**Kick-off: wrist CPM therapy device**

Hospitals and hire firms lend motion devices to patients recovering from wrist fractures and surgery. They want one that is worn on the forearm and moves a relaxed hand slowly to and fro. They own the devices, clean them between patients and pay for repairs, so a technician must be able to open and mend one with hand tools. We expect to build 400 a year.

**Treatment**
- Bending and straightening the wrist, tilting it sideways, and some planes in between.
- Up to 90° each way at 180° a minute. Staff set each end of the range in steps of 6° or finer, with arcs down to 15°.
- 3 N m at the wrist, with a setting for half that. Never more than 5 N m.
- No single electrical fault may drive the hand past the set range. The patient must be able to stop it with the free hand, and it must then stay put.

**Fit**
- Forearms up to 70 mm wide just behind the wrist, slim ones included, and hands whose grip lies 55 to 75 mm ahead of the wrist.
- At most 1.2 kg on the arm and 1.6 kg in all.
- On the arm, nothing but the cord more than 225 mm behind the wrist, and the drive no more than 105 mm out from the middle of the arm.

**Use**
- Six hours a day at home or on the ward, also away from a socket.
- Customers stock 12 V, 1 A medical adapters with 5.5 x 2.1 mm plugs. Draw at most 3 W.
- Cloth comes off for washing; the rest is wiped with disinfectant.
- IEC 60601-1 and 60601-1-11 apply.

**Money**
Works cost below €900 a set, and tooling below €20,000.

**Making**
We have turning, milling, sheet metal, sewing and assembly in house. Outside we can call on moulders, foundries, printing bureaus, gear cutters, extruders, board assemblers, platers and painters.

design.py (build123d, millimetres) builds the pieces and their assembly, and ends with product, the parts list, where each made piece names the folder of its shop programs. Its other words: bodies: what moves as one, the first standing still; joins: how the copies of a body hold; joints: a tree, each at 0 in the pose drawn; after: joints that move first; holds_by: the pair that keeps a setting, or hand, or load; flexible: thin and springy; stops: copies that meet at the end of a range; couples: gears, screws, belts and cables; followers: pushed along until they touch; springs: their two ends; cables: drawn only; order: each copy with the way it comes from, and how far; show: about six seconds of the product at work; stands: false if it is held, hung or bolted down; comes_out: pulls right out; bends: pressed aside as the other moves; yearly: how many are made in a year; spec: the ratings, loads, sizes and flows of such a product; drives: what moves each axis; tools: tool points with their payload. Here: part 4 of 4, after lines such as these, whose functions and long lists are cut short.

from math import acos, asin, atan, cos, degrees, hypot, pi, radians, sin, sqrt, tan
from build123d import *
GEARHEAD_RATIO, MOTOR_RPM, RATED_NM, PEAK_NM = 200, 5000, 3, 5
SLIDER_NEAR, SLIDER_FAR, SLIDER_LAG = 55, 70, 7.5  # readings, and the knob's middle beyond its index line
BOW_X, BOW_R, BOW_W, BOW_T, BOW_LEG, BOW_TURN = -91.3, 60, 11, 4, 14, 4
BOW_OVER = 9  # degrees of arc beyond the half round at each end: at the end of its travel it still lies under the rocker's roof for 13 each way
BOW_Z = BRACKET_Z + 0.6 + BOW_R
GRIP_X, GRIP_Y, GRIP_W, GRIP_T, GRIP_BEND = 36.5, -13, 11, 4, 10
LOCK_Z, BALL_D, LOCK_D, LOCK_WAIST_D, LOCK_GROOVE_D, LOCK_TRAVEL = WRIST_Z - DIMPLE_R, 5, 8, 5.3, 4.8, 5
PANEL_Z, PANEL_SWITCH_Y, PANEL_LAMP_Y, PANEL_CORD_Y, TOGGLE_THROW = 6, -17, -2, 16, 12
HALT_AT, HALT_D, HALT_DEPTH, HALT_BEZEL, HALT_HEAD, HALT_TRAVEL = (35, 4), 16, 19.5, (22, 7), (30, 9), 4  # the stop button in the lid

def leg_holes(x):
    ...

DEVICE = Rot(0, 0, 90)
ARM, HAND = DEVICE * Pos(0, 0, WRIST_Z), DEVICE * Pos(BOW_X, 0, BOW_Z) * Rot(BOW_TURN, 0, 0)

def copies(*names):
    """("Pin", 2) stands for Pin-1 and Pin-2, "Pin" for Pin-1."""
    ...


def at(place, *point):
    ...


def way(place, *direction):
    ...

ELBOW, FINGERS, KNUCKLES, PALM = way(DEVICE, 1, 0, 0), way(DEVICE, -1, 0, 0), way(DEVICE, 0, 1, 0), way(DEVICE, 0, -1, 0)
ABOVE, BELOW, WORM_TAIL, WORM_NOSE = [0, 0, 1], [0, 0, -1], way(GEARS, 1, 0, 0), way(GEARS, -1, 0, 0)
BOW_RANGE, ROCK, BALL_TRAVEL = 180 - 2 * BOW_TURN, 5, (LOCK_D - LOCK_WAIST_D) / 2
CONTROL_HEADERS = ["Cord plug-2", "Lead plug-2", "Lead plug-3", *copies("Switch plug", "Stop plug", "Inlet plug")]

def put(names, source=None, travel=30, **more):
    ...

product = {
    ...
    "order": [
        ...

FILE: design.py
        {"group": "hand", "steps": [
            put(["Hand bracket-1"]), put(["Insert-1"], BELOW), *[put([c], FINGERS, 35) for c in copies(("Slide bush", 2))], put(["Rocking pad-1"], PALM, 20), put(["Rocker-1"], KNUCKLES, 35),
            put(["Clamp barrel-1"], FINGERS, 40),
            put(["Bow-1"], PALM, 60, turn={"at": at(DEVICE, BOW_X, 0, BOW_Z), "axis": ELBOW, "angle": -BOW_TURN - BOW_OVER}), put(["Clamp screw-1"], FINGERS),
            *[put([f"Strut-{k + 1}"], way(HAND * place, 0, 2 * k - 1, 0)) for k, place in enumerate(leg_holes(0))],
            *[put([f"Strut screw-{k + 1}"], way(HAND * place, 0, 0, 1)) for k, place in enumerate(leg_holes(0))],
            put(["Grip member-1"], ELBOW), *[put([f"Strut screw-{k + 3}"], way(HAND * place, 0, 0, 1)) for k, place in enumerate(leg_holes(0))],
            put(["Grip pad-1"], ELBOW), put(["Grip pad-2"], path=[way(HAND, -8, 0, 0), way(HAND, 0, -40, 0)]),
            put(["@wrap"], in_place="wound"),
            put(["Strut tab-1"], in_place="wound"), put(["Hand strap-1"], in_place="wound"), put(["Grip tab-1"], in_place="wound"),
            put(["Hand pad-1"], FINGERS, 50), put(["Hand seam-1", "Bar tack-1"], in_place="threaded")]},
        put(["@hand"], FINGERS, 120),
        put(["Slide stop screw-1"], BELOW),
        put(["Controller case-1"], ABOVE, 40),
        {"group": "control", "steps": [put(["Controller board-1"]), put(CONTROL_HEADERS, ABOVE), put(["Battery pack-1"], ABOVE),
                                        put(["Pack cushion-1"], ABOVE)]},
        put(["@control"], ELBOW, 160),
        {"group": "switch panel", "steps": [
            put(["Switch panel-1"]), put(["Mode switch-1", "Mode lever-1"], ELBOW), put(["Switch nut-1"], FINGERS), put(["Lamp-1"], ELBOW), put(["Strain relief-2"], FINGERS),
            put(["Cord tie-2"], in_place="tied")]},
        put(["@switch panel"], FINGERS),
        put(["Case screw-1", "Case screw-3"], FINGERS),
        {"group": "socket panel", "steps": [put(["Socket panel-1"]), put(["Supply socket-1"], ELBOW), put(["Socket nut-1"], FINGERS)]},
        put(["@socket panel"], ELBOW),
        put(["Case screw-5", "Case screw-7"], ELBOW),  # the case is still open: all plugs go in from above, and the trimmer is set
        {"group": "lid", "steps": [put(["Controller lid-1"]), put(["Stop switch-1", "Stop button-1"], ABOVE), put(["Stop nut-1"], BELOW)]},
        put(["@lid"], ABOVE),
        put(["Case screw-2", "Case screw-4"], FINGERS),
        put(["Case screw-6", "Case screw-8"], ELBOW),
    ],
    "show": [
        {"move": {"swing": SLIDER_NEAR, "slide": 6, "mode": TOGGLE_THROW}, "seconds": 0.9},
        {"move": {"swing": -SLIDER_FAR, "slide": -6}, "seconds": 1.5},
        {"move": {"swing": 0, "slide": 0, "mode": 0}, "seconds": 0.7},
        {"move": {"lock button": LOCK_TRAVEL, "clamp": -360}, "seconds": 0.2},
        {"move": {"lock ball": -BALL_TRAVEL}, "seconds": 0.1},
        {"move": {"ring": -90, "bow": 90}, "seconds": 1.1},
        {"move": {"lock ball": 0}, "seconds": 0.1},
        {"move": {"lock button": 0, "clamp": 0}, "seconds": 0.2},
        {"move": {"swing": 25, "mode": -TOGGLE_THROW}, "seconds": 0.5},
        {"move": {"swing": -30}, "seconds": 0.8},
        {"move": {"stop": HALT_TRAVEL}, "seconds": 0.1},
    ],
    "stands": False,
    "spec": {
        "grams": 1250,  # an estimate: 0.9 kg on the arm and 0.35 kg of controller
        "volts": 12, "watts": 3, "run_hours": 6,
        "loads": [{"on": "Grip member-1", "newtons": round(1000 * RATED_NM / -(BOW_X + GRIP_X)), "way": PALM, "at": at(HAND, GRIP_X, GRIP_Y, 0)},
                  {"joint": "swing", "newton_metres": PEAK_NM}],
    },
}
